Subject: Robot arm for paste printing

Hello,

We print large pieces from clay-like paste, and our customers now want them bigger than our gantries can reach. We need a floor-mounted six-axis industrial robot arm with a ram extruder for paste. The same arm will be sold for handling work. It must therefore carry 150 kg at a reach of 2,410 mm to the wrist centre, with the load's centre of gravity up to 150 mm ahead of the tool flange and 150 mm off its axis.

It should turn at least 330° on its foot, reach 85°/s at base, shoulder and elbow and 140°/s at the wrist, and repeat within ±0.3 mm. It must hold its pose with the power off. The extruder should hold at least 1.25 litres, deliver 5 cm³/s at 10 bar and bear 16 bar. The operator must be able to see how much paste is left.

The tool face is ISO 9409-1-160-6-M10. The foot stands on concrete with M20 anchors, within 1.5 m square, and our crane lifts 2 t. Our cabinet supplies the 400 V motors and 24 V brakes through one size 24 B connector with 36 contacts, and exchanges data through one 12-contact M23. The arm also carries our filament reel (200 x 58 mm, 30 mm bore), our valve island (M6 screws 220 mm apart) and our filter-regulator (M6, 44 mm apart). The halls are dusty, and wet paste splashes about.

We plan on 1,000 a year, at a works cost below €30,000 without the cabinet. You build machines from castings and have a gantry mill and lathes. We know that you have no gear grinder, and that final assembly is done by hand under one crane.

Please send us a proposal.

Kind regards

# The design

**What 150 kg at full stretch asks of each axis**

1. *Proportions.* The shoulder axis A2 stands 410 mm ahead of the turning axis A1. Link and forearm are 1,000 mm each, which makes 2,410 mm. The flange lies 210 mm beyond the wrist centre.

2. *Load cases.* The load weighs 1,470 N. Its centre is √(360² + 150²) = 390 mm from the wrist centre.
 - A2, all level: 1,470 N x 2.39 m = 3.5 kN m, plus an estimated 3.9 for the arm itself: 7.4 kN m.
 - A3: 1,470 x 1.39 = 2.0 kN m, plus 0.7 for a wrist of about 75 kg: about 2.8 kN m with the forearm.
 - A4 and A5: 1,470 x 0.39 = 0.57 kN m, about 0.65 with the hand.
 - A6: 1,470 x 0.15 = 0.22 kN m.

**Three heavy axes from one motor**

3. *Drive.* A 21 N m servo motor on a 185:1 cycloidal reducer gives 21 x 185 x 0.85 = 3.3 kN m and 3,000/185 rpm = 97°/s. The reducer brings its own main bearings. A planetary gearbox of this ratio needs three stages and separate bearings. A1 and A2 share reducer and input shaft, which serves the price. A3 takes a smaller reducer, rated at 3.7 kN m: its case and output weigh 42 kg instead of 99 kg, and they hang at the elbow.

4. *Output joint.* Fifteen M16 screws hold each large reducer's output. At 100 kN each and friction of 0.12 they carry 100 x 0.12 x (9 x 0.105 + 6 x 0.078) = 17 kN m, against a drive peak of 9.9.

5. *Counterbalance.* A2 needs 7.4 kN m and has 3.3. A motor for the whole load would need 47 N m and end the sharing. So a cylinder pulls on a crank pin 185 mm behind A2. Bore 60 and rod 35 at 140 bar give 1,865 mm² x 14 MPa = 26 kN. On a 172 mm lever, 3° past level, that is 4.5 kN m, which leaves 2.9. The pins are reckoned at 28 kN, for warm gas. With the link 40° back the cylinder itself loads the axis with 22 kN x 0.138 m = 3.0 kN m, still under 3.3.
 A coil spring loses. To rise only from 21 to 26 kN over the 230 mm stroke it would have to deflect more than 1,000 mm, and the pins come within 490 mm of each other. Two 1-litre gas accumulators do it.

**Driving the wrist from behind the elbow**

6. *Motor place.* Three 12 kg motors stand in a row behind the elbow. In the wrist they would add 36 kg x 9.81 x 1.3 m = 0.46 kN m to A3 and use up nearly all its margin. The price is three shafts, one inside the other, through the forearm.

7. *Trains.* A4 and A5 are driven by HTD 8M belts at 1:1, A6 directly. Mitre gears turn the A5 and A6 drives into the fork's side. There four spur gears carry A5 and three carry A6, all of module 2. The motor's 27 N m peak puts 27/0.035 = 770 N on a tooth. With no gear grinder here, the mitre gears are bought ground. The spur gears are hobbed, case hardened and smoothed in a vibrating tub. They run in oil at 11 m/s.

8. *Torque.* After losses A4, A5 and A6 have 820, 790 and 530 N m, more than decision 2 asks. Reducers of 115, 115 and 79:1 give 156, 156 and 227°/s.

**Turning more than once round**

9. *A1 stop.* The range is 370°, so a fixed stop would block it. A dog under the column takes a loose ring along until the ring's block meets one of two 80 x 100 mm buffers. An overrun at full speed carries about 2.8 kJ, an estimate; the buffer is then renewed.

10. *Cables.* The A1 motor stands on the axis, so the harness rolls in a loop inside the base drum. It climbs the link in conduit and ends on the forearm. None enters the wrist, so A4 and A6 turn ±350°.

**Castings, by weight and price**

11. *Materials.* Base, column and link are sand-cast ductile iron: stiff, cheap and allowed by the 2 t limit. Forearm, wrist housing, fork, swing housing and gear cover are aluminium A356, because iron at the same walls would weigh 2.6 times as much far out on the arm. At 1,000 a year patterns and cores pay; dies for pieces this large would not.

12. *Link.* A closed box would be stiffer in torsion, but cables would have to be threaded through it. I take two 14 mm walls on a web, with an open cable channel outside and diagonal ribs inside.

13. *Foot.* Eight M24 bolts enter 30 mm bed plates on a 1,300 mm square floor plate with twelve anchor holes.

**Paste extruder**

14. *Barrel.* Polycarbonate tube, 76 x 6 mm, shows the paste. At 16 bar its wall sees 1.6 x (38² + 32²)/(38² − 32²) = 9.4 MPa. The 490 mm stroke on 32.2 cm² gives 1.58 litres.

15. *Ram.* A 1.9 N m stepper drives a 6:1 worm jack with a 4 mm lead. With about 28 % efficiency it stalls near 5 kN, or 16 bar. Two M6 steel tie rods close the force between the barrel's ends, which are 110 mm wide to hold them, so the steel channel that carries the barrel sees only weight and nozzle drag.

**Making**

- Iron and aluminium castings: sand cast, bored on the gantry, drilled in jigs. Draft and cores shape them.
- Shafts: turned from 42CrMo4 or hardened shafting, splines hobbed, seats ground. Each spline has a run-out groove.
- Floor plate, drum, channel, brackets: laser cut, folded or rolled. Bed plates: sawn from flat bar.
- Stop segment and stop dog: plasma cut and milled.
- Pulleys, counterbalance and barrel ends: mostly turned; the pulleys' grooves are milled.
- Drum linings: cut from acetal sheet, drilled flat and bent into the drum by hand.
- Bought: motors with brakes and resolvers, reducers, bearings, belts, mitre gears, accumulators, jack, connectors.

**Assembly and service**

1. Hang the column by three eyebolts; screw on the A1 reducer and the base from below. Trestles must carry the weight whenever hands are beneath it.
2. Bolt this group to its plates.
3. Fit the A2 reducer, stop segment and motors, then the link.
4. Bolt on the forearm with its reducer and shafts.
5. Fit belts and wrist motors; jack screws tension the belts.
6. Build the wrist on the bench and plug its three splined shafts into the forearm.
7. Pin the counterbalance unpressurised, then charge it to 110 bar with the link upright.
8. Fit the air parts, lay the harness, close the covers, fill the oil, set the zero gauges, mount reel and extruder.

Gear chambers have fill and drain plugs, and the belts have inspection plugs.

**Check against the brief**

- 150 kg at 2,410 mm: met for continuous drive torque to the front, with 7.4 − 4.5 = 2.9 kN m. Not yet proven with the link leaning forward and the load held out behind the shoulder, where weight and counterbalance add up. With 150 bar at the level link that would be about 3.4 kN m against A2's continuous 3.3. So the counterbalance holds 140 bar there and is charged to about 110 with the link upright. Behind the shoulder the worst pose, with the link 25° forward, then takes 2.8 − (7.4 − 2.8) x sin 25° + 21.2 kN x 0.115 m = 3.3 kN m, which leaves A2 nothing to spare. The 3.3 rests on the arm's estimated weight and rises as the gas warms, so A2's motor current must be measured there, warm. If it is above the rated 13 A, the charge and the accumulators' nitrogen must be lowered; to the front A2 has 0.4 kN m to spare for that. Until then the arm may pass through such poses but not stay in them under power. The castings are to be load tested, and the tilting moments on the reducers' bearings compared with the maker's ratings.
- Turn on the foot: 370° as drawn. The cable loop will take some of it; that 330° remain must still be checked.
- Speeds: met, 97°/s against 85 and at least 156°/s against 140.
- ±0.3 mm: to be tested.
- Holding without power: each of the six axis motors has a brake. A2's must hold 3,300/185 = 18 N m, which its order has to name; to be tested, A2 first.
- Paste volume: met, 1.58 litres against 1.25.
- Seeing the paste: met, through the clear barrel.
- Delivery: 2 mm/s x 32.2 cm² = 6.4 cm³/s at 4 kN, 12 bar; to be tested with paste.
- 16 bar: met in the barrel's wall, 9.4 MPa against about 14 that polycarbonate bears for long. With end screws alone the plastic would bear 27 MPa at their holes, and a torn hole would throw off the nozzle cap. The two tie rods can take the whole 1.6 x 3,217 = 5.1 kN: 2.6 kN each, or 128 MPa on 20.1 mm², where even class 4.6 yields only at 240. They are about 2.6 times as stiff as the tube, which leaves the holes about 7.5 MPa. The barrel is still to be tested under pressure. The jack screw, 11.5 mm at its core and pushed out 534 mm, would buckle at 6.1 kN if hinged at both ends. That is too near 5 kN: its guidance must be reckoned in, or a thicker screw chosen.
- Tool face, connectors, reel and air parts: met, with six M10 on 160 mm, 36 and 12 contacts, a 29.6 mm axle, and M6 at 220 and 44 mm.
- Foot: met in size, 1.3 m square with twelve 22 mm holes for M20. The anchors' pull in your concrete has yet to be worked out.
- Mass: met by estimate, about 1.5 t against 2 t; heavy castings could bring 1.65 t.
- Dust and splashes: lip seals and sealed bearings; to be tested. The extruder's stepper needs a cover, which isn't in the model yet.
- Cost: not costed, so your €30,000 stays open until that is done, before release. Shared motors and reducers, sand castings and tumbled gears serve it.

Weak spots, open until the change or check named is done:
- The small A2 buffers stop an overrun at only about a quarter of full speed; controller limits and brake must do the rest. Buffers for full speed, with 16 times the energy, must replace them; their size and lugs have to be worked out. They may cost A2 travel only backward, as full reach needs the link level and forward travel ends 3° beyond that. A3's buffers are no larger, and the load alone brings them 150 x 1.39² x 1.7²/2 = 0.42 kJ; they must be resized too.
- At the ends of travel the cable loops bend tighter than advised, and the A1 loop rubs on the drum. They carry 400 V, and bare steel could wear them open, so the drum is lined with 1.5 mm acetal. Travel must also end before the bends get too tight, and how far before has to be worked out; A1 has 40° to spare, A2 forward only those 3°.
- The stretched bellows clears the link by about 6 mm; if it rubs on the first arm, the link's recess must be deepened.
- With extruder and reel on, the controller must narrow A3 and A5; the new limits are still to be worked out.
- The extruder's stepper is not on the cabinet's connectors. Its lead hangs free from the tool to a driver on the floor, which limits how far the wrist may turn while printing. All 36 contacts are taken, so I must ask you how the driver is to be supplied and controlled.
- A4 disturbs A5 and A6, and A5 disturbs A6; the controller compensates.
- Small shrinkage voids may remain in column and swing housing. The first castings must be X-rayed, and feeders added where voids reach a bore or thread.
- Large sheet edges need deburring by hand.

The model that follows doesn't have the larger A2 and A3 buffers, the shorter travel and the stepper's cover yet. The arm can't be released before all of these are put right.

design.py (build123d, millimetres) builds the pieces and their assembly, and ends with product, the parts list, where each made piece names the folder of its shop programs. Its other words: bodies: what moves as one, the first standing still; joins: how the copies of a body hold; joints: a tree, each at 0 in the pose drawn; stops: copies that meet at the end of a range; loops: pins that close a linkage; couples: gears, screws, belts and cables; followers: pushed along until they touch; order: each copy with the way it comes from, and how far; show: about six seconds of the product at work; stands: false if it is held, hung or bolted down; mounted: what a wall, door or bench holds; pushed: stays until it is moved on; slings: cloth or cord fast to two bodies; carries: the load of its use; yearly: how many are made in a year; spec: the ratings, loads, sizes and flows of such a product; drives: what moves each axis; tools: tool points with their payload; unit: two parts of one bought reducer or screw; harnesses: wires and cables with their ends, holds and runs, cut to length. Part 1 of 6:

FILE: design.py
"""Six-axis industrial robot, 150 kg at 2410 mm, with a ram extruder for paste."""
import functools
import math
from collections import defaultdict, namedtuple

from build123d import *


# ---- Axes
A2_X, A2_Z, LINK_L, FORE_L, FORE_Z, HAND_L = 410, 865, 1000, 1000, 45, 210
POSE = dict(A1=-49, A2=21.5, A3=3, A4=31, A5=-37, A6=-22)  # from: facing +x, link upright, forearm level
TRAVEL = dict(A1=(-275, 95), A2=(-40, 93), A3=(-210, 58), A4=(-350, 350), A5=(-120, 120), A6=(-350, 350))
MASTERING = dict(A1=-56, A2=0, A3=30, A4=0, A5=0, A6=0)  # here each zero gauge stands over its notch

# ---- Shop sizes
STOCK, DRAFT, LEAD_IN, TIGHT = 3, 2, 0.8, 0.05
EDGE_BREAK = 0.5  # on cut edges that a hand meets
SLIP = 0.06  # play of a motor's or reducer's spigot (ISO 286 H7 on h7)
SNUG, FIRM = 0.01, 0.02  # interference of inner rings (ISO 492 bore), and of bearing seats and of keyed hubs that go on warm (ISO 286 N7; P7 on h6)
SHRUNK = {24: 0.03, 30: 0.07, 45: 0.08, 55: 0.08}  # the same for pulleys, the sleeves of the hollow shafts and the counterbalance's pins, by bore
PITCH = {3: 0.5, 4: 0.7, 5: 0.8, 6: 1, 8: 1.25, 10: 1.5, 12: 1.75, 14: 2, 16: 2, 18: 2.5, 20: 2.5, 24: 3}
CLEAR = {3: 3.4, 4: 4.5, 5: 5.5, 6: 6.6, 8: 9, 10: 11, 12: 13.5, 16: 17.5, 24: 26}

PORT_PITCH = 1.5  # of screw plugs, oil fittings and cable glands
SHEET_HOLE = 7  # for M6 in folded and rolled sheet
KEYS = {15: (5, 5, 3), 20: (6, 6, 3.5), 24: (8, 7, 4), 30: (8, 5, 3), 32: (10, 8, 5), 45: (8, 5, 3), 50: (8, 5, 3)}  # width, height, depth in the shaft: DIN 6885, but a low key in the hollow sizes
KEY_L = 16
CIRCLIPS = {15: (14.3, 1, 2.2), 20: (19, 1.2, 2.6), 45: (42.5, 1.75, 4.7), 55: (58, 2, 5)}  # groove, thickness, width: DIN 471, the last DIN 472
BUFFER_D, BUFFER_H, LOW_BUFFER_H = 36, 20, 12
FEELER_L, LONG_FEELER_L = 11, 30  # from a zero gauge's seat to the tip of its feeler at rest
FEELER_GAP = 2  # under a feeler at rest; gauge and notch both count from machined faces
EARTH_BOSS, RING_T, TOOTHED_T = (22, 4), 1, 0.8  # diameter and height of an earth point's boss; thickness of a ring terminal and of its toothed washer

# ---- Bought drives; heights count from the mounting face
Reducer = namedtuple("Reducer", "flange_d body_d spigot flange_t height out_d pilot_d case_pcd case_n case_screw out_screw")
MAIN_GEAR = Reducer(440, 370, 30, 35, 110, 320, 100, 408, 16, 16, 16)
ELBOW_GEAR = Reducer(325, 274, 25, 25, 100, 236, 100, 300, 16, 12, 12)
ROLL_GEAR = Reducer(228, 186, 45, 15, 44, 160, 80, 208, 16, 8, 10)
HAND_GEAR = Reducer(190, 150, 30, 14, 36, 124, 50, 171, 12, 8, 10)
CLUSTER = [(105, -15), (105, 0), (105, 15), (78, -11), (78, 11)]  # radius and angle of the screws in each of three clusters
ELBOW_CLUSTER = [(105, a) for a in (-21, -7, 7, 21)] + [(78, a) for a in (-18, 0, 18)]
MAIN_CLUSTERS, ELBOW_CLUSTERS = (60, 180, 300), (110, 230, 350)
GREASE_WAY_R, GREASE_WAY_D = 85, 16
ROLL_OUT_PCD, ROLL_OUT_N, HAND_OUT_PCD, HAND_OUT_N, PILOT_H = 128, 10, 78, 12, 5
HUB_LIP = 3
BALL_BAND, BALL_GROOVE = (5, 11), 2
Motor = namedtuple("Motor", "flange body cap length spigot_d pcd screw flange_t shaft_d shaft_l")
MAIN_MOTOR = Motor(192, 168, 140, 245, 180, 215, 12, 14, 32, 58)  # IEC 60072 flange FF215
WRIST_MOTOR = Motor(126, 124, 108, 215, 110, 130, 8, 10, 24, 50)  # IEC 60072 flange FF130
MAIN_GAP, ELBOW_GAP = 110, 150  # from a motor's face to the back of its reducer
INPUT_D, INPUT_SEAL_D, INPUT_SEAL_W = 28, 40, 7

# ---- Plates and base
FLOOR_W, FLOOR_T, BED_L, BED_IN, BED_OUT, BED_T = 1300, 20, 660, 335, 545, 30
FOOT_R, RING_IN_R, RING_Z, PAD_H, LEG_W, LEG_H = 440, 398, (8, 34), 36, 304, 110
FOOT_BOLT = (112, 392)
DRUM_R, DRUM_T, DRUM_Z, BAND_H, LINING_T = 365, 3, (112, 500), 62, 1.5
RIM_R = DRUM_R - DRUM_T - LINING_T  # of the base's rim, to which drum and lining are screwed
DRUM_SCREW_Z, DRUM_SCREW_ANGLES = 124, (-80, 0, 80)
A1_SEAT_Z = 405
BASE_TOP = A1_SEAT_Z - MAIN_GEAR.height
BOX_L, BOX_W, BOX_H, BOX_WALL, LID_T = 230, 140, 60, 5, 4
BOX_FEET, BOX_CORNERS = (170, 90), (210, 120)
PORT_Y, PORT_Z, PORT_T, PORT_TOP = 368, 200, 30, 268  # the connector box's pad behind the base

# ---- Column
DECK_R, DECK_Z = 465, (505, 520)
SHOULDER_R, SHOULDER_WALL, SHOULDER_Y = 274, 15, (-145, 114)
APRON_X, BACK_X, FLARE_Y = 418, 125, 196
A2_SEAT_Y = -45
A1_MOTOR_Z = A1_SEAT_Z + MAIN_GEAR.spigot + MAIN_GAP
A2_MOTOR_Y = A2_SEAT_Y + MAIN_GEAR.spigot + MAIN_GAP
RIB_T, RIB_ANGLES = 12, (-54, -18, 18, 54, 90, 126, 162, 198)
BRACKET_Y, GUSSET_Y, PIVOT, BALANCER_Y, CRANK = (-212, -190), (150, 164), (-262, 822), -285, 185
PIN_D, PIN_SHANK, PIVOT_FACE_Y = 40, (55, 66), -250  # the counterbalance's pins: journal, diameter and length in the casting
STOP_R, STOP_Y, STOP_ANGLES = (208, 252), (-143, -103), (-116, -48)
DECK_CLAMP = (272, -352, 607)

# ---- Link arm: z, half width at the inner face, half width at the ridge
LINK_ROWS = [(-50, 142, 108), (120, 138, 97), (330, 132, 82), (600, 121, 66), (820, 121, 84), (LINK_L, 142, 122)]
LINK_Y, LINK_WALL, HUB_R = (-160, -440), 14, 201
LINK_RIDGE = [(-225, -215), (-345, -50, 300), (-438, 160, 250), (-438, 420, 900), (-408, 800, 400), (-325, 1000, 400), (-288, 1160)]  # y, z, radius
LINK_FOOT_Y, LINK_HEAD_Y, CHANNEL_Y = -187, -245, -338
A2_OUT_Y = A2_SEAT_Y - MAIN_GEAR.height

# ---- Forearm: x, half height, half width, fullness
FOREARM_ROWS = [(-135, 236, 72, 5), (-58, 230, 78, 5), (92, 203, 81, 4.5), (240, 163, 90, 3.4), (400, 127, 108, 2.3), (470, 118, 115, 2), (513, 117, 116, 2)]
FOREARM_WALL, WRIST_SEAM_X, MOTOR_FACE_X, MOTOR_PITCH = 12, 510, -190, 164
BELT_BOX_X, BELT_BOX_HALF = (-184, -114), (305, 70)
SLIDE_FACE_X, SLIDE_T, SLIDE_HALF, BELT_TAKE_UP, BELT_ROOM_X = -185, 10, 82, 3, -171  # the plates on which the outer wrist motors slide
A3_SEAT_Y, A3_MOTOR_TURN = -95, 15
A3_OUT_Y = A3_SEAT_Y - ELBOW_GEAR.height
A3_MOTOR_Y = A3_SEAT_Y + ELBOW_GEAR.spigot + ELBOW_GAP
GUIDE_AT, SPOOL_PAD, ACCESS_AT = (252, -104, 68), (322, 205), (345, 106, 36)
SHAFT_BEARING_X, SHAFT_GUARD_X = -54, (180, 290)

# ---- Wrist, from its centre
A4_SEAT_X = -352
FORK_X = A4_SEAT_X + ROLL_GEAR.height
NECK_ROWS = [(FORK_X - STOCK, 93, 93, 2), (-280, 91, 94, 2.2), (-240, 86, 96, 2.8), (-185, 76, 102, 3.6), (-150, 61, 108, 4), (-120, 44, 112, 4)]
FORK_INNER_Y, GEAR_FLOOR_Y, COVER_Y, COVER_TOP_Y, FORK_THIN_T = -80, -97, -118, -154, 24
COVER_R, COVER_BACK_X, COVER_BACK_HALF, COVER_RIM = 83, -287, 66, 15
A5_LAY_X, A6_LAY_X = -240, -170
IDLER_X, IDLER_SEAT_Y, IDLER_END_Y = A6_LAY_X / 2, -95, -144  # the idlers' axle, between fork and cover
CROSS_BEARING_Y = -149.4  # floor of the cross shaft's bearing seat in the cover
LAY_SEAT_Y, LAY_OPENING = -93, 70  # seat of the lay shafts' carrier
CARRIER_D, CARRIER_X, CARRIER_PCD = 100, (78, 104, 110), 114  # the A6 pinion's bearing carrier: start of its pilot, its seat, its end
A5_SEAT_Y, A6_SEAT_X, SWING_SIDE_Y = 92, 148, -71
PIVOT_SEAL_D, PIVOT_SEAL_W, PIVOT_SEAL_Y = 120, 8, GEAR_FLOOR_Y + 14  # the lip seal on the trunnion, and its oil side
A5_OUT_Y = A5_SEAT_Y + HAND_GEAR.height
FLANGE_D, FLANGE_PCD, FLANGE_BORE, FLANGE_RECESS = 200, 160, 100, 8  # ISO 9409-1-160-6-M10


# ======== Features ========
WAY = {"+X": Vector(1, 0, 0), "-X": Vector(-1, 0, 0), "+Y": Vector(0, 1, 0), "-Y": Vector(0, -1, 0), "+Z": Vector(0, 0, 1), "-Z": Vector(0, 0, -1)}
CUT, KEEP = Mode.SUBTRACT, Mode.INTERSECT
Seat = namedtuple("Seat", "name spots way d height cored fit", defaults=(0, False))  # round, flat floor at each spot, open toward way
Flat = namedtuple("Flat", "name way level low high height", defaults=(STOCK,))  # a face milled between two corners
Slot = namedtuple("Slot", "name ends way d height cored", defaults=(0,))  # a seat drawn out between two spots
Holes = namedtuple("Holes", "name spots way d depth kind fine", defaults=("drill", 0))  # drill, tap or ream; way points out of the mouth; fine: a fine pitch
Keyseat = namedtuple("Keyseat", "d z length", defaults=(KEY_L,))  # on the +x side of a shaft along z
Keyway = namedtuple("Keyway", "d start end")  # on the +x side of a bore along z
Turning = namedtuple("Turning", "outer inner grooves threads recesses", defaults=((), (), (), ()))  # (d, z) upward; the others (d, z0, z1); recesses lie in the bore
Teeth = namedtuple("Teeth", "module count backlash start end", defaults=(0, 0))  # hobbed about z, with a tooth on the +x side


def point(axis, level, u=0, v=0):
    """The point at a level on an axis, u and v along the other two in the order x, y, z."""
    return Vector({"X": (level, u, v), "Y": (u, level, v), "Z": (u, v, level)}[axis[-1]])


def across(axis, level):
    return {"X": Plane.YZ.offset(level), "Y": Plane.XZ.offset(-level), "Z": Plane.XY.offset(level)}[axis[-1]]


def facing(spot, way):
    return Plane(spot, z_dir=WAY[way] if isinstance(way, str) else way)


def polar(r, angle, about=(0, 0)):
    return about[0] + r * math.cos(math.radians(angle)), about[1] + r * math.sin(math.radians(angle))


def circle_of(pcd, count, start=None, about=(0, 0)):
    start = 180 / count if start is None else start
    return [polar(pcd / 2, start + 360 * k / count, about) for k in range(count)]


def corners_of(du, dv, about=(0, 0)):
    return [(about[0] + i * du / 2, about[1] + j * dv / 2) for i, j in ((-1, -1), (1, -1), (1, 1), (-1, 1))]


def on(axis, level, spots=((0, 0),)):
    return [point(axis, level, *spot) for spot in spots]


def outline(corners, radius=0):
    """A polygon; a corner is (u, v) or (u, v, radius)."""
    with BuildSketch() as sketch:
        add(Face(Wire.make_polygon([c[:2] for c in corners])))
        for corner in corners:
            if r := corner[2] if len(corner) > 2 else radius:
                fillet(sketch.vertices().sort_by_distance((*corner[:2], 0))[0], r)
    return sketch.face()


def wrapped(circles):
    """The outline of a band drawn anticlockwise round circles (u, v, radius)."""
    normals = [math.degrees(math.atan2(b[1] - a[1], b[0] - a[0]) - math.acos((a[2] - b[2]) / math.dist(a[:2], b[:2]))) for a, b in zip(circles, circles[1:] + circles[:1])]
    edges = []
    for k, (a, b) in enumerate(zip(circles, circles[1:] + circles[:1])):
        if a[2]:
            sweep_angle = (normals[k] - normals[k - 1]) % 360
            edges.append(Edge.make_three_point_arc(*(polar(a[2], normals[k - 1] + sweep_angle * t, a) for t in (0, 0.5, 1))))
        edges.append(Edge.make_line(polar(a[2], normals[k], a), polar(b[2], normals[k], b)))
    return Face(Wire(edges))


def sector(radii, angles, about=(0, 0)):
    arcs = [Edge.make_three_point_arc(*(polar(r, a, about) for a in (angles[0], sum(angles) / 2, angles[1]))) for r in radii]
    return Face(Wire(arcs + [Edge.make_line(*(polar(r, a, about) for r in radii)) for a in angles]))


def strip(a, b, width):
    normal = math.degrees(math.atan2(b[1] - a[1], b[0] - a[0])) + 90
    return outline([polar(-width / 2, normal, a), polar(-width / 2, normal, b), polar(width / 2, normal, b), polar(width / 2, normal, a)])


def pad(axis, start, end, sketch, taper=0, mode=Mode.ADD):
    """Extrudes a sketch along an axis."""
    face = across(axis, start) * sketch
    way = point(axis, math.copysign(1, end - start))
    return extrude(face if face.normal_at().dot(way) > 0 else -face, amount=abs(end - start), taper=taper, mode=mode)


def block(x, y, z, radius=0, axis="Z", taper=0, mode=Mode.ADD):
    along, u, v = {"X": (x, y, z), "Y": (y, x, z), "Z": (z, x, y)}[axis]
    return pad(axis, *along, outline([(u[0], v[0]), (u[1], v[0]), (u[1], v[1]), (u[0], v[1])], radius), taper, mode)


def spun(profile, axis="Z", at=(0, 0), mode=Mode.ADD):
    """Revolves corners (diameter, level) or (diameter, level, radius) about an axis."""
    plane = facing(point(axis, 0, *at), "+" + axis)
    half = plane.location * (Plane.XZ * outline([(c[0] / 2, *c[1:]) for c in profile]))
    return revolve(half, Axis(plane.origin, plane.z_dir), mode=mode)


def boss(axis, start, end, d, spots=((0, 0),), taper=0, mode=Mode.ADD):
    """Cylinders from start to end; with taper they narrow toward the end."""
    length, way = abs(end - start), ("+" if end > start else "-") + axis
    small = d / 2 - length * math.tan(math.radians(taper))
    planes = [facing(spot, way) for spot in on(axis, start, spots)]
    return add([Solid.make_cone(d / 2, small, length, p) if taper else Solid.make_cylinder(d / 2, length, p) for p in planes], mode=mode)


def key_outline(width, length, z=0):
    return wrapped([(0, z + side * (length - width) / 2, width / 2) for side in (-1, 1)])


def keyway_reach(d):
    _, height, depth = KEYS[d]
    return d / 2 + height - depth + 0.3


def pilot(holes):
    """Diameter and full depth of the drill that starts these holes."""
    if holes.kind == "tap":
        pitch = holes.fine or PITCH[holes.d]
        return round(holes.d - pitch + 0.01, 1), holes.depth + 3 * pitch
    return (round(holes.d - (0.2 if holes.d <= 13 else 0.5), 1) if holes.kind == "ream" else holes.d), holes.depth


def machine(features):
    """Cuts faces, seats, holes, keyseats and teeth from the part being built."""
    for f in features:
        if isinstance(f, Flat):
            corners = [f.low, (f.high[0], f.low[1]), f.high, (f.low[0], f.high[1])]
            pad(f.way, f.level, f.level + (f.height + 1) * int(f.way[0] + "1"), outline(corners), mode=CUT)
            continue
        if isinstance(f, Slot):
            plane = facing(f.ends[0], f.way)
            extrude(plane * wrapped([(*tuple(plane.to_local_coords(end))[:2], f.d / 2) for end in f.ends]), f.height + 0.5, dir=plane.z_dir, mode=CUT)
            continue
        if isinstance(f, Teeth):
            gaps = Face(Wire.make_circle(f.module * (f.count / 2 + 2)), [toothed(f.module, f.count, f.backlash, 0.02).outer_wire()])
            pad("Z", f.start, f.end, gaps, mode=CUT)
            continue
        if isinstance(f, Keyseat):
            width, _, depth = KEYS[f.d]
            pad("X", f.d / 2 - depth, f.d, key_outline(width, f.length, f.z), mode=CUT)
            continue
        if isinstance(f, Keyway):
            block((0, keyway_reach(f.d)), (-KEYS[f.d][0] / 2, KEYS[f.d][0] / 2), (f.start, f.end), mode=CUT)
            continue
        if isinstance(f, Seat):
            mouth = [(f.d, f.height - LEAD_IN), (f.d + 2 * LEAD_IN + 1, f.height + 0.5)] if f.fit else [(f.d, f.height + 0.5)]
            profile = [(0, 0), (f.d, 0), *mouth, (0, f.height + 0.5)]
        else:
            d, depth = pilot(f)
            sized = {"drill": [], "ream": [(f.d, -depth)], "tap": [(f.d, -f.depth), (d, -f.depth)]}[f.kind]
            profile = [(0, 1), (f.d, 1), *sized, (d, -depth), (0, -depth - 0.3 * d)]
        tool = spun(profile, mode=Mode.PRIVATE).solid()
        add([tool.moved(facing(spot, f.way).location) for spot in f.spots], mode=CUT)


def stepped(start, *steps):
    """A profile from steps (diameter, level at which it ends)."""
    levels = [start] + [z for _, z in steps]
    return [corner for (d, z), low in zip(steps, levels) for corner in ((d, low), (d, z))]


def broken(turning):
    """The outer and inner profile with a lead-in chamfer on each square outside corner."""
    outer, inner = list(turning.outer), list(turning.inner) or [(0, turning.outer[0][1]), (0, turning.outer[-1][1])]
    ring, out = [Vector(d / 2, z) for d, z in outer + inner[::-1]], ([], [])
    for k, p in enumerate(ring):
        a, b = p - ring[k - 1], ring[(k + 1) % len(ring)] - p
        size = max([0.7 * PITCH[d] for d, *ends in turning.threads if d == 2 * p.X and p.Y in ends] + [0.5])
        square = p.X > 0 and min(a.length, b.length) >= 1.5 and a.normalized().cross(b.normalized()).Z > 0.99
        out[k >= len(outer)].extend((round(2 * q.X, 3), round(q.Y, 3)) for q in ((p - a.normalized() * size, p + b.normalized() * size) if square else (p,)))
    return out[0], out[1][::-1]


def turn(turning):
    """Revolves a turned body about z and cuts its grooves."""
    outer, inner = broken(turning)
    spun(outer + inner[::-1])
    for root, z0, z1 in turning.grooves:
        spun([(root, z0), (400, z0), (400, z1), (root, z1)], mode=CUT)
    for d, z0, z1 in turning.recesses:
        boss("Z", z0, z1, d, mode=CUT)


def sleeve(bore, d, start, end):
    return spun([(bore, start), (d, start), (d, end), (bore, end)])


def pierced(sketch, *holes):
    """A sketch with holes, given as (diameter, spots)."""
    with BuildSketch() as flat:
        add(sketch)
        for d, spots in holes:
            with Locations(*spots):
                Circle(d / 2, mode=CUT)
    return flat.face()


def disc(d):
    return Face(Wire.make_circle(d / 2))


def tooth_flank(module, teeth, backlash):
    """An involute flank of 20 degrees from root to tip, as (radius, half the tooth's angle in degrees)."""
    pitch_r = module * teeth / 2
    base_r, root_r, tip_r = pitch_r * math.cos(math.radians(20)), pitch_r - 1.25 * module, pitch_r + module
    unrolled = lambda r: math.tan(math.acos(min(base_r / r, 1))) - math.acos(min(base_r / r, 1))
    radii = [root_r + (tip_r - root_r) * k / 4 for k in range(5)]
    return [(r, math.degrees((math.pi * module / 2 - backlash) / (2 * pitch_r) + unrolled(pitch_r) - unrolled(r))) for r in radii]


def toothed(module, teeth, backlash, grown=0):
    """The outline of a gear or spline, each flank an arc through root, pitch circle and tip."""
    flank, edges = tooth_flank(module, teeth, backlash)[::2], []
    for k in range(teeth):
        rising, falling, following = ([polar(r + grown, side * a + 360 * n / teeth) for r, a in flank] for side, n in ((-1, k), (1, k), (-1, k + 1)))
        edges += [Edge.make_three_point_arc(*rising), Edge.make_line(rising[2], falling[2]), Edge.make_three_point_arc(*falling[::-1]), Edge.make_line(falling[0], following[0])]
    return Face(Wire(edges))


def clip_groove(d, z, side=1):
    """A circlip's groove, from level z upward or downward."""
    root, thickness, _ = CIRCLIPS[d]
    return (root, *sorted((z, z + side * (thickness + 0.1))))


def oval(x, half_z, half_y, fullness):
    """A section across x: 2 is an ellipse, 5 nearly a rectangle. Both halves lean in from the parting at y = 0."""
    lean, edges = half_y * math.tan(math.radians(1.5)), []
    for side in (1, -1):
        points = []
        for k in range(17):
            c, s = polar(1, 180 * k / 16)
            r = (abs(c) ** fullness + abs(s) ** fullness) ** (-1 / fullness)
            points.append(Vector(x, round(side * half_y * r * s, 6), (half_z - lean * r * s) * r * c))
        edges.append(Edge.make_spline(points, [Vector(0, way * side * half_y, -lean) * (math.pi / 16) for way in (1, -1)], parameters=list(range(17)), scale=False))
    return Wire(edges)


def flowing(rows, wall=0, z=0):
    """A smooth body along x through rows (x, half height, half width, fullness), or the room inside its wall."""
    return Solid.make_loft([oval(x, h - wall, w - wall, n).translate((0, 0, z)) for x, h, w, n in rows])


def case_spots(gear, about=(0, 0)):
    return circle_of(gear.case_pcd, gear.case_n, about=about)


def output_spots(gear, about=(0, 0)):
    if gear in (ROLL_GEAR, HAND_GEAR):
        return circle_of(*((ROLL_OUT_PCD, ROLL_OUT_N) if gear is ROLL_GEAR else (HAND_OUT_PCD, HAND_OUT_N)), about=about)
    middles, cluster = (MAIN_CLUSTERS, CLUSTER) if gear is MAIN_GEAR else (ELBOW_CLUSTERS, ELBOW_CLUSTER)
    return [polar(r, middle + a, about) for middle in middles for r, a in cluster]


def grease_ways(gear, about=(0, 0)):
    return [polar(GREASE_WAY_R, middle + 60, about) for middle in (MAIN_CLUSTERS if gear is MAIN_GEAR else ELBOW_CLUSTERS)]


def reducer_seat(name, gear, way, level, about=(0, 0), cored=None):
    """Face, spigot bore and screw circle for a reducer's case."""
    out, depth = int(way[0] + "1"), gear.spigot + 2
    return [Seat(name + " face", on(way, level, [about]), way, gear.flange_d + 6, STOCK, gear.body_d - 10),
            Seat(name + " bore", on(way, level - out * depth, [about]), way, gear.body_d, depth, cored or gear.body_d - 10, True),
            Holes(name + " screws", on(way, level, case_spots(gear, about)), way, gear.case_screw, 2 * gear.case_screw + (4 if gear is ELBOW_GEAR else 2), "tap")]


def plug_ports(ports, depth, d=6):
    """Fill, vent and drain holes of a gear chamber, for taper plugs DIN 906 M10 x 1; ports are (spot, way)."""
    return [cut for spot, way in ports for cut in (Holes("lubricant way", [spot], way, d, depth), Holes("taper plug", [spot], way, 10, 13, "tap", 1))]


def earth_bosses(spots, way):
    for spot in spots:
        add(Solid.make_cone(EARTH_BOSS[0] / 2 + 1, EARTH_BOSS[0] / 2, EARTH_BOSS[1] + 1 + STOCK, facing(spot - WAY[way] * (EARTH_BOSS[1] + 1), way)))


def earth_threads(spots, way, depth=17):
    """A bare face and a thread M8 for each protective conductor."""
    return [Seat("earth faces", spots, way, 26, STOCK), Holes("earth threads", spots, way, 8, depth, "tap")]


def eyebolt_thread(spot, way):
    return [Seat("eyebolt face", [spot], way, 54, STOCK), Holes("eyebolt", [spot], way, 20, 31, "tap")]


def pin_seat(name, about, face_d):
    """Face, bore and bolt thread for a pin of the counterbalance."""
    floor = on("Y", PIVOT_FACE_Y + PIN_SHANK[1], [about])
    return [Seat(name + " face", on("Y", PIVOT_FACE_Y, [about]), "-Y", face_d, STOCK), Seat(name + " bore", floor, "-Y", *PIN_SHANK, 0, True), Holes(name + " bolt", floor, "-Y", 12, 23, "tap")]


def motor_seat(name, motor, way, level, about=(0, 0), turn=0):
    """Spigot bore and four screws for a motor."""
    return [Seat(name + " bore", on(way, level - 6 * int(way[0] + "1"), [about]), way, motor.spigot_d, 6, motor.spigot_d - 22, True),
            Holes(name + " screws", on(way, level, circle_of(motor.pcd, 4, 45 + turn, about)), way, motor.screw, 2 * motor.screw + 1, "tap")]


def gauge_hole(spot, way, through):
    """The thread of a zero gauge, and the way for its feeler."""
    return Holes("zero gauge", [Vector(spot)], way, 8, through + 3, "tap")


def notch(spot, way):
    """A drilled cone; the gauge's dial turns back as its feeler passes the lowest point."""
    return Holes("zero notch", [Vector(spot)], way, 8, 1)


def seal_seat(name, way, level, about=(0, 0)):
    """The input shaft's seal, in the cast wall at level."""
    out = int(way[0] + "1")
    return [Seat(name + " seal", on(way, level - out * (INPUT_SEAL_W + 1), [about]), way, INPUT_SEAL_D, INPUT_SEAL_W + 1, 0, True),
            Seat(name + " shaft way", on(way, level - out * 20, [about]), way, INPUT_D + 4, 13)]


# ======== Base ========
def quarter(spot, k):
    u, v = spot
    return [(u, v), (-v, u), (-u, -v), (v, -u)][k]


FOOT_SPOTS = [quarter((side * FOOT_BOLT[0], -FOOT_BOLT[1]), k) for k in range(4) for side in (-1, 1)]
FOOT_PINS = [(0, -FOOT_BOLT[1] - 20), (0, FOOT_BOLT[1] + 20)]
TRAY_BORE, TRAY_SPOTS = 484, circle_of(520, 4, 0)
LOOP_R, LOOP_ANGLE, TRAY_T = 298, 20, 2  # the A1 cable loop, its fixed clamp and its floor
Clamp = namedtuple("Clamp", "bore pitch length height screw")
LOOP_CLAMP, CONDUIT_CLAMP = Clamp(35, 52, 71, 58, "Screw M6x70"), Clamp(47.5, 66, 86, 66, "Screw M6x80")  # DIN 3015-1, groups 5 and 6, drawn shut on the loop and on the 48 mm conduit
LOOP_CLAMP_SPOTS = [polar(LOOP_R + side * LOOP_CLAMP.pitch / 2, LOOP_ANGLE) for side in (-1, 1)]
SCREEN_CLAMP, SCREEN_AT, SCREEN_TURN = LOOP_CLAMP._replace(bore=33.7), polar(286, 68), 54  # of aluminium; it grips the motor cables on their bared screens
SCREEN_CLAMP_SPOTS = [polar(side * SCREEN_CLAMP.pitch / 2, SCREEN_TURN, SCREEN_AT) for side in (-1, 1)]
BASE_EARTH = on("Z", LEG_H + EARTH_BOSS[1], [polar(224, a) for a in (96, 112)])
DRUM_WAYS = [Vector(*polar(1, middle + a)) for middle in (-90, 90) for a in DRUM_SCREW_ANGLES if (middle, a) != (90, 0)]
BASE_PLATE_T = 30
# A1 turns more than once round, so its stop trails: the column's dog takes a ring along until the block under the ring meets a buffer
# A buffer takes the 2.8 kJ of an overrun at full speed and load in 55 mm, with 110 kN at the end; it is then renewed.
TRAIL_SEAT_D, TRAIL_ROOM_D, TRAIL_Z, TRAIL_T, TRAIL_SWING, DOG_R = 314, 382, BASE_TOP - 21, 20, 19, (236, 266)
BLOCK_ANGLE, BLOCK_R, BLOCK_T, BLOCK_H = 225, (181, 262), 50, 86
A1_BUFFER_D, A1_BUFFER_H, A1_BUFFER_R, A1_BUFFER_Z, A1_LUG_T, LUG_DRAFT = 80, 100, 224, TRAIL_Z - 46, 44, 1
SQUEEZE = 12  # so many degrees past its first touch, the block lies flat on a buffer
A1_BUFFER_SEAT = A1_BUFFER_H + (BLOCK_T / 2 - (A1_BUFFER_R - A1_BUFFER_D / 2) * math.sin(math.radians(SQUEEZE))) / math.cos(math.radians(SQUEEZE))


def by_buffer(side, out, behind):
    """A point from the axis, across an A1 buffer and along it."""
    angle = BLOCK_ANGLE + side * (TRAIL_SWING + SQUEEZE)
    return polar(behind, angle + side * 90, polar(out, angle))


A1_BUFFERS = [(Vector(*by_buffer(side, A1_BUFFER_R, A1_BUFFER_SEAT), A1_BUFFER_Z), Vector(*by_buffer(side, 0, -1), math.tan(math.radians(LUG_DRAFT))).normalized()) for side in (1, -1)]
A1_GAUGE_R, A1_GAUGE_ANGLE = 348, 90 - MASTERING["A1"]
ZERO_POST_SCREWS, ZERO_POST_PINS = (-39, 39), (-16, 16)  # the post with A1's notch stands on the connector box's pad, inside the drum
CORNER_RIB_T = 26  # from the pedestal to each corner between two legs, thin enough to be fed through its wall
A1_DRAIN = (Vector(174, 0, 248), "+X")  # from under the reducer's output
BASE_CUTS = [
    Seat("foot pads", on("Z", 0, FOOT_SPOTS), "-Z", 130, STOCK),
    Seat("output screw face", on("Z", BASE_TOP - BASE_PLATE_T, [polar(92, a) for a in MAIN_CLUSTERS]), "-Z", 86, STOCK + 1),
    Holes("locating pins", on("Z", RING_Z[0], FOOT_PINS), "-Z", 20.03, 12.5, "ream"),  # the pins stand on the floor plate, and these holes shut them in
    Seat("A1 output face", on("Z", BASE_TOP), "+Z", 340, STOCK),
    Flat("zero post face", "+Z", PORT_TOP, (-120, PORT_Y - PORT_T - 5), (120, PORT_Y + 5)),
    Holes("zero post screws", on("Z", PORT_TOP, [(x, A1_GAUGE_R) for x in ZERO_POST_SCREWS]), "+Z", 8, 17, "tap"),
    Holes("zero post pins", on("Z", PORT_TOP, [(x, A1_GAUGE_R) for x in ZERO_POST_PINS]), "+Z", 5, 15, "ream"),
    *[Holes("buffer", [spot], way, 12, 24, "tap") for spot, way in A1_BUFFERS],
    Holes("drain", on("Z", BASE_TOP, grease_ways(MAIN_GEAR)[2:]), "+Z", 12, BASE_TOP - A1_DRAIN[0].Z + 4),
    *plug_ports([A1_DRAIN], A1_DRAIN[0].X - GREASE_WAY_R - 3, 8),
    *earth_threads(BASE_EARTH, "+Z"),
    Seat("A1 pilot", on("Z", BASE_TOP - 8), "+Z", MAIN_GEAR.pilot_d, 8, 0, True),
    Holes("foot bolts", on("Z", PAD_H, FOOT_SPOTS), "+Z", CLEAR[24], PAD_H + STOCK + 1),
    Holes("A1 output screws", on("Z", BASE_TOP + STOCK, output_spots(MAIN_GEAR)), "+Z", CLEAR[16], BASE_PLATE_T + 2 * STOCK + 1),
    Holes("tray screws", on("Z", LEG_H, TRAY_SPOTS), "+Z", 6, 16, "tap"),
    Holes("loop and screen clamps", on("Z", LEG_H, LOOP_CLAMP_SPOTS + SCREEN_CLAMP_SPOTS), "+Z", 6, 18, "tap"),
    Holes("box screws", on("Y", PORT_Y, corners_of(*BOX_FEET, (0, PORT_Z))), "+Y", 6, 14, "tap"),
    *[Holes("drum screw", [way * RIM_R + Vector(0, 0, DRUM_SCREW_Z)], way, 6, 15, "tap") for way in DRUM_WAYS]]


@functools.cache
def base_room():
    """The hollows of the pedestal and its legs; the pedestal's wall runs down to the foot, and ribs tie it to each leg's walls"""
    with BuildPart() as room:
        for k in (0, 1):
            pad("Z", -10, LEG_H - 14, outline([quarter(c, k) for c in corners_of(LEG_W - 26, 650)], 20), DRAFT)
            pad("Z", -10, LEG_H - 14, outline([quarter(c, k) for c in corners_of(92, 788)], 20), DRAFT)
        boss("Z", LEG_H, -10, 368, taper=DRAFT, mode=CUT)
        for k in (0, 1):
            for side in (-1, 1):
                pad("Z", LEG_H, -10, outline([quarter(c, k) for c in corners_of(22, 680, (side * 80, 0))]), DRAFT, CUT)
            pad("Z", LEG_H, -10, strip(*(polar(r, 45 + 90 * k) for r in (-225, 225)), CORNER_RIB_T), DRAFT, CUT)
        spun([(0, -10), (326, -10), (300, BASE_TOP - BASE_PLATE_T - STOCK, 22), (0, BASE_TOP - BASE_PLATE_T - STOCK)])
        block((GREASE_WAY_R - 16, 170), (-14, 14), (BASE_TOP, A1_DRAIN[0].Z - 16), 10, taper=DRAFT, mode=CUT)  # rib of the drain
    return room.part


@functools.cache
def base_casting():
    with BuildPart() as base:
        for k in (0, 1):  # four legs
            pad("Z", RING_Z[0], LEG_H + 28, outline([quarter(c, k) for c in corners_of(LEG_W + 4, 2 * FOOT_R + 40)]), DRAFT)
        seat_d = 2 * RIM_R
        spun([(0, 0), (2 * FOOT_R + 1, 0), (2 * FOOT_R - 6, LEG_H - 14, 6), (2 * FOOT_R - 40, LEG_H, 6), (seat_d, LEG_H), (seat_d, LEG_H + 26),
              (seat_d - 24, LEG_H + 26), (seat_d - 26, LEG_H), (0, LEG_H)], mode=KEEP)
        spun([(2 * RING_IN_R, RING_Z[0]), (2 * FOOT_R - 4, RING_Z[0]), (2 * FOOT_R - 6, RING_Z[1], 6), (2 * RING_IN_R + 2, RING_Z[1], 6)])
        for k in range(4):  # a scallop and a pad at each bolt
            for side in (-1, 1):
                u = side * FOOT_BOLT[0]
                scallop = [(u - 54 * side, -470, 0), (u + 54 * side, -470, 0), (u + 60 * side, -346, 30), (u - 46 * side, -346, 40)]
                pad("Z", LEG_H + 30, PAD_H, outline([(*quarter(c[:2], k), c[2]) for c in scallop]), DRAFT, CUT)
                pad("Z", -STOCK, PAD_H, outline([quarter(c, k) for c in corners_of(88, 92, (u, -FOOT_BOLT[1] - 3))], 12), DRAFT)
        spun([(0, RING_Z[0]), (366, RING_Z[0]), (346, TRAIL_Z + STOCK), (TRAIL_SEAT_D + 8, TRAIL_Z + STOCK), (TRAIL_SEAT_D + 6, BASE_TOP + STOCK), (0, BASE_TOP + STOCK)])  # pedestal
        spun([(340, LEG_H - 1), (400, LEG_H - 1), (360, LEG_H + 3, 16), (354, LEG_H + 40), (340, LEG_H + 40)])  # its fillet
        face = A1_BUFFER_SEAT - (A1_BUFFER_Z - LEG_H + 10) * math.tan(math.radians(LUG_DRAFT))
        for side in (1, -1):  # lugs of the A1 buffers
            corners = [(120, face, 0), (258, face, 5), (232, face + A1_LUG_T, 20), (80, face + A1_LUG_T, 0)]
            pad("Z", LEG_H - 10, TRAIL_Z - 6, outline([(*by_buffer(side, u, v), r) for u, v, r in corners[::side]]), LUG_DRAFT)
        block((-105, 105), (PORT_Y - PORT_T, PORT_Y), (LEG_H - 10, PORT_TOP + STOCK), 10, "Y")  # pad for the connector box
        block((-68, 68), (PORT_Y - PORT_T - 5, PORT_Y + 5), (PORT_Z - 42, PORT_Z + 42), 15, "Y", mode=CUT)
        earth_bosses(BASE_EARTH, "+Z")
        add(base_room(), mode=CUT)
    return base.part


def make_base():
    with BuildPart() as base:
        add(base_casting())
        spun([(TRAIL_SEAT_D, TRAIL_Z), (TRAIL_ROOM_D, TRAIL_Z), (TRAIL_ROOM_D, BASE_TOP + 5), (TRAIL_SEAT_D, BASE_TOP + 5)], mode=CUT)  # seat of the trailing stop
        machine(BASE_CUTS)
    return base.part


# ======== Rotating column ========
A2_AT = (A2_X, A2_Z)
GEAR_ROOM = MAIN_GEAR.spigot + 8  # from a reducer's seat to the cast wall behind it
STOP_SPOTS = [polar(238, STOP_ANGLES[0] + 12 + 11 * k, A2_AT) for k in range(5)]
POST_W, POST_T, POST_CAP_H, POST_PITCH = 96, 36, 30, 76
POST_SPOTS = [(POST_T / 2, side * POST_PITCH / 2) for side in (-1, 1)]
DECK_POST_SPOTS, POST_SEAT_Z = [(DECK_CLAMP[0] + u, DECK_CLAMP[1] + v) for u, v in POST_SPOTS], DECK_Z[0] + 4
HANGER_ANGLES, DECK_SLOT = (125, 205), (232, 268)  # the loop's moving clamps, and the way up through the deck
DUCT_X, DUCT_Y, DUCT_H, DUCT_T, DUCT_FOOT, DUCT_SHOULDER_R = (-150, 215), (-338, -218), 64, 2, 26, 20
DUCT_SPOTS = [(x, DUCT_Y[0] - DUCT_FOOT + 9) for x in (DUCT_X[0] + 20, sum(DUCT_X) / 2, DUCT_X[1] - 20)]
DECK_TIES = [(130, -305), (-100, -150), (-40, 128)]
RDC_AT = (-350, 10)
VALVE_AT, AIR_AT = (-45, 652), (-205, 650)
VALVE_SPOTS, AIR_SPOTS = [(-110, 0), (110, 0)], [(0, -22), (0, 22)]
A1_GAUGE_AT = point("Z", DECK_Z[1] + 2, *polar(A1_GAUGE_R, A1_GAUGE_ANGLE))
COLUMN_EARTH = on("Z", DECK_Z[1] + EARTH_BOSS[1], [(250, -255), (250, -215)])
LUG_ANGLE, LUG_TOP_R, LUG_Y = 56, SHOULDER_R + 24, (-130, 60)
LUG_WAY = point("Y", 0, *polar(1, LUG_ANGLE))
LUG_PLUG = (point("Y", LUG_Y[0], *A2_AT) + LUG_WAY * (SHOULDER_R + 11), "-Y")
SAIL_Y, TRANSPORT_Z = (108, 122), 764  # the wall from the drum down to the transport pad
# Three threads for swivel eyebolts stand round the centre of gravity of the folded robot (A2 -40, A3 58)
EYEBOLTS = [(point("Y", LUG_Y[0] + 35, *A2_AT) + LUG_WAY * (LUG_TOP_R + 1), LUG_WAY), (Vector(-112, sum(GUSSET_Y) / 2, TRANSPORT_Z + 1), "+Z"), (Vector(-126, BRACKET_Y[0] + 24, 795), "+Z")]
STOP_PINS = [polar(238, STOP_ANGLES[0] + a, A2_AT) for a in (17.5, 50.5)]
DOG_SPOTS = [(-sum(DOG_R) / 2, side * 48) for side in (-1, 1)]
A1_PORTS = [(Vector(0, side * 222, A1_SEAT_Z + GEAR_ROOM - 4), way) for side, way in ((1, "+Y"), (-1, "-Y"))]
A2_PLUG_SPOTS = [polar(160, a, A2_AT) for a in (72, -72)]
COLUMN_CUTS = [
    *reducer_seat("A1 reducer", MAIN_GEAR, "-Z", A1_SEAT_Z),
    *seal_seat("A1", "-Z", A1_SEAT_Z + GEAR_ROOM),
    Flat("A1 motor face", "+Z", A1_MOTOR_Z, *corners_of(MAIN_MOTOR.flange + 4, MAIN_MOTOR.flange + 4)[::2]),
    *motor_seat("A1 motor", MAIN_MOTOR, "+Z", A1_MOTOR_Z),
    *reducer_seat("A2 reducer", MAIN_GEAR, "-Y", A2_SEAT_Y, A2_AT),
    *seal_seat("A2", "-Y", A2_SEAT_Y + GEAR_ROOM, A2_AT),
    Seat("A2 motor face", on("Y", A2_MOTOR_Y, [A2_AT]), "+Y", 270, STOCK, 150),
    *motor_seat("A2 motor", MAIN_MOTOR, "+Y", A2_MOTOR_Y, A2_AT),
    *pin_seat("pivot", PIVOT, 104),
    Seat("stop shelf", on("Y", STOP_Y[1], [A2_AT]), "-Y", 2 * STOP_R[1] + 4, STOCK, 446),
    Holes("stop segment", on("Y", STOP_Y[1], STOP_SPOTS), "-Y", 10, 24, "tap"),
    Holes("loop clamp", on("Z", DECK_Z[0], [polar(LOOP_R + side * LOOP_CLAMP.pitch / 2, a) for a in HANGER_ANGLES for side in (-1, 1)]), "-Z", 6, 18, "tap"),
    Seat("post screw heads", on("Z", POST_SEAT_Z, DECK_POST_SPOTS), "-Z", 16, POST_SEAT_Z - DECK_Z[0]),
    Holes("clamp post", on("Z", POST_SEAT_Z, DECK_POST_SPOTS), "-Z", CLEAR[8], 13),
    Holes("duct, ties and box", on("Z", DECK_Z[1], DUCT_SPOTS + DECK_TIES + corners_of(*BOX_FEET[::-1], RDC_AT)), "+Z", 6, 20, "tap"),
    Seat("zero gauge face", [A1_GAUGE_AT], "+Z", 32, STOCK),
    gauge_hole(A1_GAUGE_AT, "+Z", A1_GAUGE_AT.Z - DECK_Z[0]),
    *earth_threads(COLUMN_EARTH, "+Z"),
    *[cut for eye in EYEBOLTS for cut in eyebolt_thread(*eye)],
    Holes("lug plug", LUG_PLUG[:1], LUG_PLUG[1], 10, 13, "tap", 1),
    Holes("stop segment pins", on("Y", STOP_Y[1], STOP_PINS), "-Y", 10, 11, "ream"),
    Flat("stop dog face", "-Z", A1_SEAT_Z, (-DOG_R[1] - 14, -78), (-190, 78)),
    Holes("stop dog", on("Z", A1_SEAT_Z, DOG_SPOTS), "-Z", 16, 30, "tap"),
    *plug_ports(A1_PORTS, 43),
    Holes("air parts", on("Y", BRACKET_Y[0], [(at[0] + u, at[1] + v) for at, spots in ((VALVE_AT, VALVE_SPOTS), (AIR_AT, AIR_SPOTS)) for u, v in spots]), "-Y", 6, 14, "tap"),
    Holes("grease plugs", on("Y", A2_SEAT_Y + GEAR_ROOM + 16, A2_PLUG_SPOTS), "+Y", 16, 20, "tap", PORT_PITCH)]


def shoulder_outline(inset=0):
    foot = DECK_Z[1] - (0 if inset else 5)
    return wrapped([(BACK_X + inset, foot, 0), (APRON_X - 1.7 * inset, foot, 0), (*A2_AT, SHOULDER_R - inset)])


def lifting_lug():
    """A ridge on the drum, square at the link's side and running out toward the motor's."""
    with BuildPart() as lug:  # z points away from A2
        pad("Y", *LUG_Y, outline([(-33, SHOULDER_R - 6), (33, SHOULDER_R - 6), (23, LUG_TOP_R, 5), (-23, LUG_TOP_R, 5)]))
        boss("Z", LUG_TOP_R - 6, LUG_TOP_R + 1 + STOCK, 44, [(0, EYEBOLTS[0][0].Y)])  # seat of an eyebolt
        pad("X", -40, 40, outline([(LUG_Y[1] + 1, SHOULDER_R - 4), (LUG_Y[1] + 1, LUG_TOP_R + 1), (LUG_Y[1] - 32, LUG_TOP_R + 1)]), mode=CUT)
    return Plane(point("Y", 0, *A2_AT), WAY["+Y"].cross(LUG_WAY), LUG_WAY) * lug.part

@functools.cache
def column_casting():
    (near, far), lug = SHOULDER_Y, lifting_lug()
    deck, web = DECK_Z[1], A2_SEAT_Y + GEAR_ROOM + 16
    bore_r = SHOULDER_R - SHOULDER_WALL
    with BuildPart() as column:
        pad("Y", near, FLARE_Y + 5, shoulder_outline())  # shoulder drum and apron
        pad("X", 0, 800, outline([(far, 1200), (far, 790, 400), (FLARE_Y, deck - 10), (300, deck - 10), (300, 1200)]), mode=CUT)
        fillet([e for e in column.edges() if e.bounding_box().max.Z > deck + 20 and e.bounding_box().size.Y < 150], 6)
        spun([(0, near + 10), (30, near + 10, 8), (50, near + 50, 20), (50, 15, 40), (14, 62, 5), (0, 62)], "Y", polar(SHOULDER_R - 3, -36, A2_AT))  # grease gallery
        pad("Y", FLARE_Y + 6, web, shoulder_outline(SHOULDER_WALL - 1.5), 1, CUT)
        spun([(0, near - 1), (2 * bore_r, near - 1), (2 * bore_r - 6, web - 16, 6), (MAIN_GEAR.flange_d, web - 16, 6), (MAIN_GEAR.flange_d, A2_SEAT_Y - STOCK),
              (MAIN_GEAR.body_d - 6, A2_SEAT_Y - STOCK), (MAIN_GEAR.body_d - 6, web - 16, 4), (0, web - 16)], "Y", A2_AT, CUT)
        boss("Y", web + 1, near + SHOULDER_WALL, 36, [(A2_X + 28, deck + 52)], mode=CUT)  # keeps the apron's wall even
        pad("Y", near - 1, web - 16, outline([(BACK_X + 16, deck + 4), (372, deck + 4), (395, 580), (290, 608), (205, 668), (BACK_X + 20, 752)], 12), mode=CUT)
        pad("Y", STOP_Y[1] + 34, STOP_Y[1] - STOCK, sector((226, bore_r + 4), STOP_ANGLES, A2_AT))  # shelf of the stop segment
        spun([(168, web - 1), (208, web - 1), (204, A2_MOTOR_Y + STOCK), (172, A2_MOTOR_Y + STOCK)], "Y", A2_AT)
        boss("Y", web - 1, A2_MOTOR_Y + STOCK, 34, circle_of(MAIN_MOTOR.pcd, 4, about=A2_AT), 1)
        for angle in RIB_ANGLES:
            pad("Y", web - 1, A2_MOTOR_Y - 4, strip(polar(92, angle, A2_AT), polar(bore_r + 8, angle, A2_AT), RIB_T + 2), 1)
        for angle, foot in ((-90, (A2_X, deck + 8)), (-126, (190, deck - 4))):
            pad("Y", web - 1, A2_MOTOR_Y - 4, strip(polar(92, angle, A2_AT), foot, RIB_T + 2), 1)
        block((BACK_X - 10, BACK_X + 30), (35, 135), (600, 750), 25, "X", mode=CUT)  # cable window
        add(lug)
        block((A2_X - 50, A2_X + 10), (45, 105), (A2_Z + bore_r + 4, A2_Z + SHOULDER_R + 6), 8)
        spun([(0, DECK_Z[0]), (2 * DECK_R, DECK_Z[0], 4), (2 * DECK_R, deck, 6), (0, deck)])
        spun([(0, A1_SEAT_Z - STOCK), (440, A1_SEAT_Z - STOCK), (448, DECK_Z[0] + 1), (0, DECK_Z[0] + 1)])  # hub
        block((-DOG_R[1] - 4, -192), (-70, 70), (DECK_Z[0] + 1, A1_SEAT_Z - STOCK), 10, taper=DRAFT)  # pad of the stop dog
        pad("Z", deck - 1, A1_MOTOR_Z + STOCK, outline(corners_of(MAIN_MOTOR.flange + 3, MAIN_MOTOR.flange + 3), 20), DRAFT)
        spun([(0, A1_SEAT_Z - 5), (MAIN_GEAR.body_d - 6, A1_SEAT_Z - 5), (MAIN_GEAR.body_d - 9, A1_SEAT_Z + GEAR_ROOM, 4), (0, A1_SEAT_Z + GEAR_ROOM)], mode=CUT)
        spun([(0, A1_SEAT_Z + GEAR_ROOM + 16), (410, A1_SEAT_Z + GEAR_ROOM + 16, 10), (410, DECK_Z[0] - 2, 10), (172, DECK_Z[0] - 2), (172, 560), (0, 560)], mode=CUT)
        # bracket of the counterbalance
        pad("Y", *BRACKET_Y, outline([(-235, deck - 4), (BACK_X + 14, deck - 4), (BACK_X + 14, 792), (-150, 792, 60), (PIVOT[0], PIVOT[1] + 30), (PIVOT[0] - 35, PIVOT[1] - 20), (-235, 700, 80)]))
        block((-70, 95), (BRACKET_Y[0] - 1, BRACKET_Y[1] + 1), (deck + 2, 592), 20, "Y", mode=CUT)
        block((BACK_X - 4, BACK_X + 14), (BRACKET_Y[1] - 1, near + 12), (deck - 4, 792))
        boss("Y", PIVOT_FACE_Y + PIN_SHANK[1] + 36, PIVOT_FACE_Y - STOCK, 98, [PIVOT], DRAFT)
        pad("X", -228, -212, outline([(BRACKET_Y[1] - 1, deck - 4), (-150, deck - 4), (BRACKET_Y[1] - 1, 800)]))
        pad("Y", BRACKET_Y[1] - 1, near + 1, outline([(BACK_X + 14, 770), (BACK_X + 14, 790), (-150, 790), (PIVOT[0], PIVOT[1] + 14), (PIVOT[0], PIVOT[1] - 14), (-150, 770)]))
        boss("Y", PIVOT_FACE_Y - 5, PIVOT_FACE_Y + PIN_SHANK[1] - STOCK, PIN_SHANK[0] - 8, [PIVOT], DRAFT, CUT)
        x, y, z = EYEBOLTS[2][0]
        block((x - 24, x + 24), (y - 24, y + 24), (z - 52, z + STOCK), 5, "Y")  # boss of an eyebolt
        # gusset, sloping wall and transport pad on the motor side
        pad("Y", *GUSSET_Y, outline([(-240, deck - 4), (BACK_X + 8, deck - 4), (BACK_X + 14, TRANSPORT_Z), (-130, TRANSPORT_Z), (-130, 560, 90)]))
        pad("Y", far + 21, GUSSET_Y[1], strip((BACK_X + 7.5, deck), (BACK_X + 15, TRANSPORT_Z - 1), 16))
        block((-80, BACK_X + 21), (SAIL_Y[0], GUSSET_Y[1]), (TRANSPORT_Z - 14, TRANSPORT_Z))
        pad("Y", *SAIL_Y, outline([(-150, TRANSPORT_Z - 14), (BACK_X + 20, TRANSPORT_Z - 14), *[polar(bore_r + 4, a, A2_AT) for a in range(178, 128, -7)], polar(SHOULDER_R - 2, 127, A2_AT), (-150, TRANSPORT_Z + 6)]))
        pad("Y", GUSSET_Y[1] - 1, 186, strip((70, deck - 4), (-96, TRANSPORT_Z - 10), RIB_T))
        block((-132, -118), (122, 190), (deck - 4, 752))
        block((-150, -70), (SAIL_Y[0], 196), (TRANSPORT_Z - 16, TRANSPORT_Z), 10)
        x, y, z = EYEBOLTS[1][0]
        boss("Z", z - 52, z + STOCK, 46, [(x, y)])
        boss("Z", deck - 1, A1_GAUGE_AT.Z + STOCK, 28, [tuple(A1_GAUGE_AT)[:2]], 15)  # seat of the A1 gauge
        pad("Z", DECK_Z[0] + 5, DECK_Z[0] - 5, sector((DECK_R - 30, DECK_R - 0.5), (-32, 32)), DRAFT)  # the rim is deeper under the apron
        earth_bosses(COLUMN_EARTH, "+Z")
        # lug of the deck under the post of the conduit clamp
        x, y, z = DECK_CLAMP
        block((x - 90, x + POST_T + 2), (y - POST_W / 2 - 2, y + 80), DECK_Z, 8)
        pad("Z", DECK_Z[0] - 1, deck + 1, sector((LOOP_R - 29, LOOP_R + 29), DECK_SLOT), mode=CUT)
    return column.part


def make_column():
    with BuildPart() as column:
        add(column_casting())
        machine(COLUMN_CUTS)
    return column.part


# ======== Link arm ========
HEAD_AT, CRANK_AT = (0, LINK_L), (-CRANK, 0)
LINK_CLAMP_Z = 480  # the conduit needs this free length for the whole range of A3
A2_NOTCH = polar(220, -65.5)
A3_BUFFER_R, A3_BUFFER_Y, A3_LUG_Y, A3_BUFFER_ANGLES, A3_LUG_SWEEPS = 195, -128, -150, (-19, 47), (15, -15)
A3_NOTCH_ANGLE = A3_BUFFER_ANGLES[0] + A3_LUG_SWEEPS[0] / 2
A2_GAUGE_AT = point("Y", STOP_Y[0] - FEELER_GAP - LONG_FEELER_L, *A2_NOTCH)
A3_GAUGE_AT = point("Y", A3_LUG_Y - FEELER_GAP - LONG_FEELER_L, *polar(A3_BUFFER_R, A3_NOTCH_ANGLE - MASTERING["A3"], HEAD_AT))
GUARD_Y = LINK_RIDGE[2][0] - 1
GUARD_SPOTS = [(side * half, z) for z, half in ((270, 78), (365, 71)) for side in (-1, 1)]
LINK_EARTH = on("Y", CHANNEL_Y - EARTH_BOSS[1], [(38, LINK_CLAMP_Z - side * 140) for side in (-1, 1)])
A2_DRAIN = (point("Y", LINK_FOOT_Y - 2, *grease_ways(MAIN_GEAR)[1]), "-Y")  # the grease of A2 and A3 leaves on the output side
A3_DRAIN = (point("Y", LINK_HEAD_Y, *grease_ways(ELBOW_GEAR, HEAD_AT)[1]), "-Y")
A2_LUG_ANGLES = ((51.5, 64), (185, 197.5))
LINK_CUTS = [
    Seat("A2 output face", on("Y", A2_OUT_Y), "+Y", MAIN_GEAR.body_d + 4, STOCK, 84),
    Seat("A2 pilot", on("Y", A2_OUT_Y - 8), "+Y", MAIN_GEAR.pilot_d, 8, 84, True),
    Seat("A3 output face", on("Y", A3_OUT_Y, [HEAD_AT]), "+Y", ELBOW_GEAR.body_d + 16, STOCK, 84),
    Seat("A3 pilot", on("Y", A3_OUT_Y - 8, [HEAD_AT]), "+Y", ELBOW_GEAR.pilot_d, 8, 80, True),
    Holes("A2 output screws", on("Y", A2_OUT_Y, output_spots(MAIN_GEAR)), "+Y", CLEAR[16], A2_OUT_Y - LINK_FOOT_Y + 4),
    Seat("A2 screw faces", on("Y", LINK_FOOT_Y, output_spots(MAIN_GEAR)), "-Y", 26, STOCK),
    Holes("A3 output screws", on("Y", A3_OUT_Y, output_spots(ELBOW_GEAR, HEAD_AT)), "+Y", CLEAR[12], A3_OUT_Y - LINK_HEAD_Y + 3),
    Seat("A3 screw face", on("Y", LINK_HEAD_Y, [HEAD_AT]), "-Y", 232, 2, 84),
    *pin_seat("crank", CRANK_AT, 96),
    Holes("conduit clamps", on("Y", CHANNEL_Y, [(side * CONDUIT_CLAMP.pitch / 2, LINK_CLAMP_Z) for side in (-1, 1)]), "-Y", 6, 20, "tap"),
    *plug_ports([A2_DRAIN], A2_OUT_Y - LINK_FOOT_Y + 3, 8),
    *plug_ports([A3_DRAIN], A3_OUT_Y - LINK_HEAD_Y + 1, 8),
    *earth_threads(LINK_EARTH, "-Y"),
    Seat("A2 gauge face", [A2_GAUGE_AT], "-Y", 26, STOCK),
    Seat("A3 gauge face", [A3_GAUGE_AT], "-Y", 26, STOCK),
    gauge_hole(A2_GAUGE_AT, "-Y", 27),
    gauge_hole(A3_GAUGE_AT, "-Y", 23),
    Seat("guard pads", on("Y", GUARD_Y, GUARD_SPOTS), "-Y", 28, 2),
    Holes("guard plate", on("Y", GUARD_Y, GUARD_SPOTS), "-Y", 8, 16, "tap")]


def link_body(inset=0, past=0):
    """The link between its inner face and its ridge: two waisted walls that lean together, with round ends."""
    wires = []
    for y, k in ((LINK_Y[0] + past, 1), (LINK_Y[1] - past, 2)):
        side = [(row[k] - inset, row[0]) for row in LINK_ROWS]
        (low, z0), (high, z1) = side[0], side[-1]
        edges = [Edge.make_spline([Vector(s * x, y, z) for x, z in side], [Vector(0, 0, 1)] * 2, parameters=[z for _, z in side], scale=False) for s in (1, -1)]
        edges += [Edge.make_three_point_arc((r, y, z), (0, y, z + way * r), (-r, y, z)) for r, z, way in ((low, z0, -1), (high, z1, 1))]
        wires.append(Wire(edges))
    return Solid.make_loft(wires, ruled=True)


@functools.cache
def link_rooms():
    """The cable channel on the outer side of the web, and the ribbed pockets on its inner side."""
    with BuildPart() as channel:
        add(link_body(LINK_WALL, 2))
        pad("X", -250, 250, outline([(LINK_FOOT_Y - 2, -250), (LINK_FOOT_Y - 2, 150, 30), (CHANNEL_Y, 290, 40), (CHANNEL_Y, 755, 40), (LINK_HEAD_Y - 2, 865, 20),
                                     (LINK_HEAD_Y - 2, 1200), (-500, 1200), (-500, -250)]), mode=KEEP)
    with BuildPart() as pockets:
        add(link_body(LINK_WALL, 2))
        pad("X", -250, 250, outline([(-100, 208), (-228, 208, 10), (CHANNEL_Y + 16, 296, 30), (CHANNEL_Y + 16, 748, 30), (-250, 832, 10), (-100, 832)]), mode=KEEP)
        for k in range(4):
            pad("Y", -100, -400, strip((130 * (-1) ** k, 200 + 160 * k), (-130 * (-1) ** k, 360 + 160 * k), RIB_T), mode=CUT)
    return channel.part, pockets.part
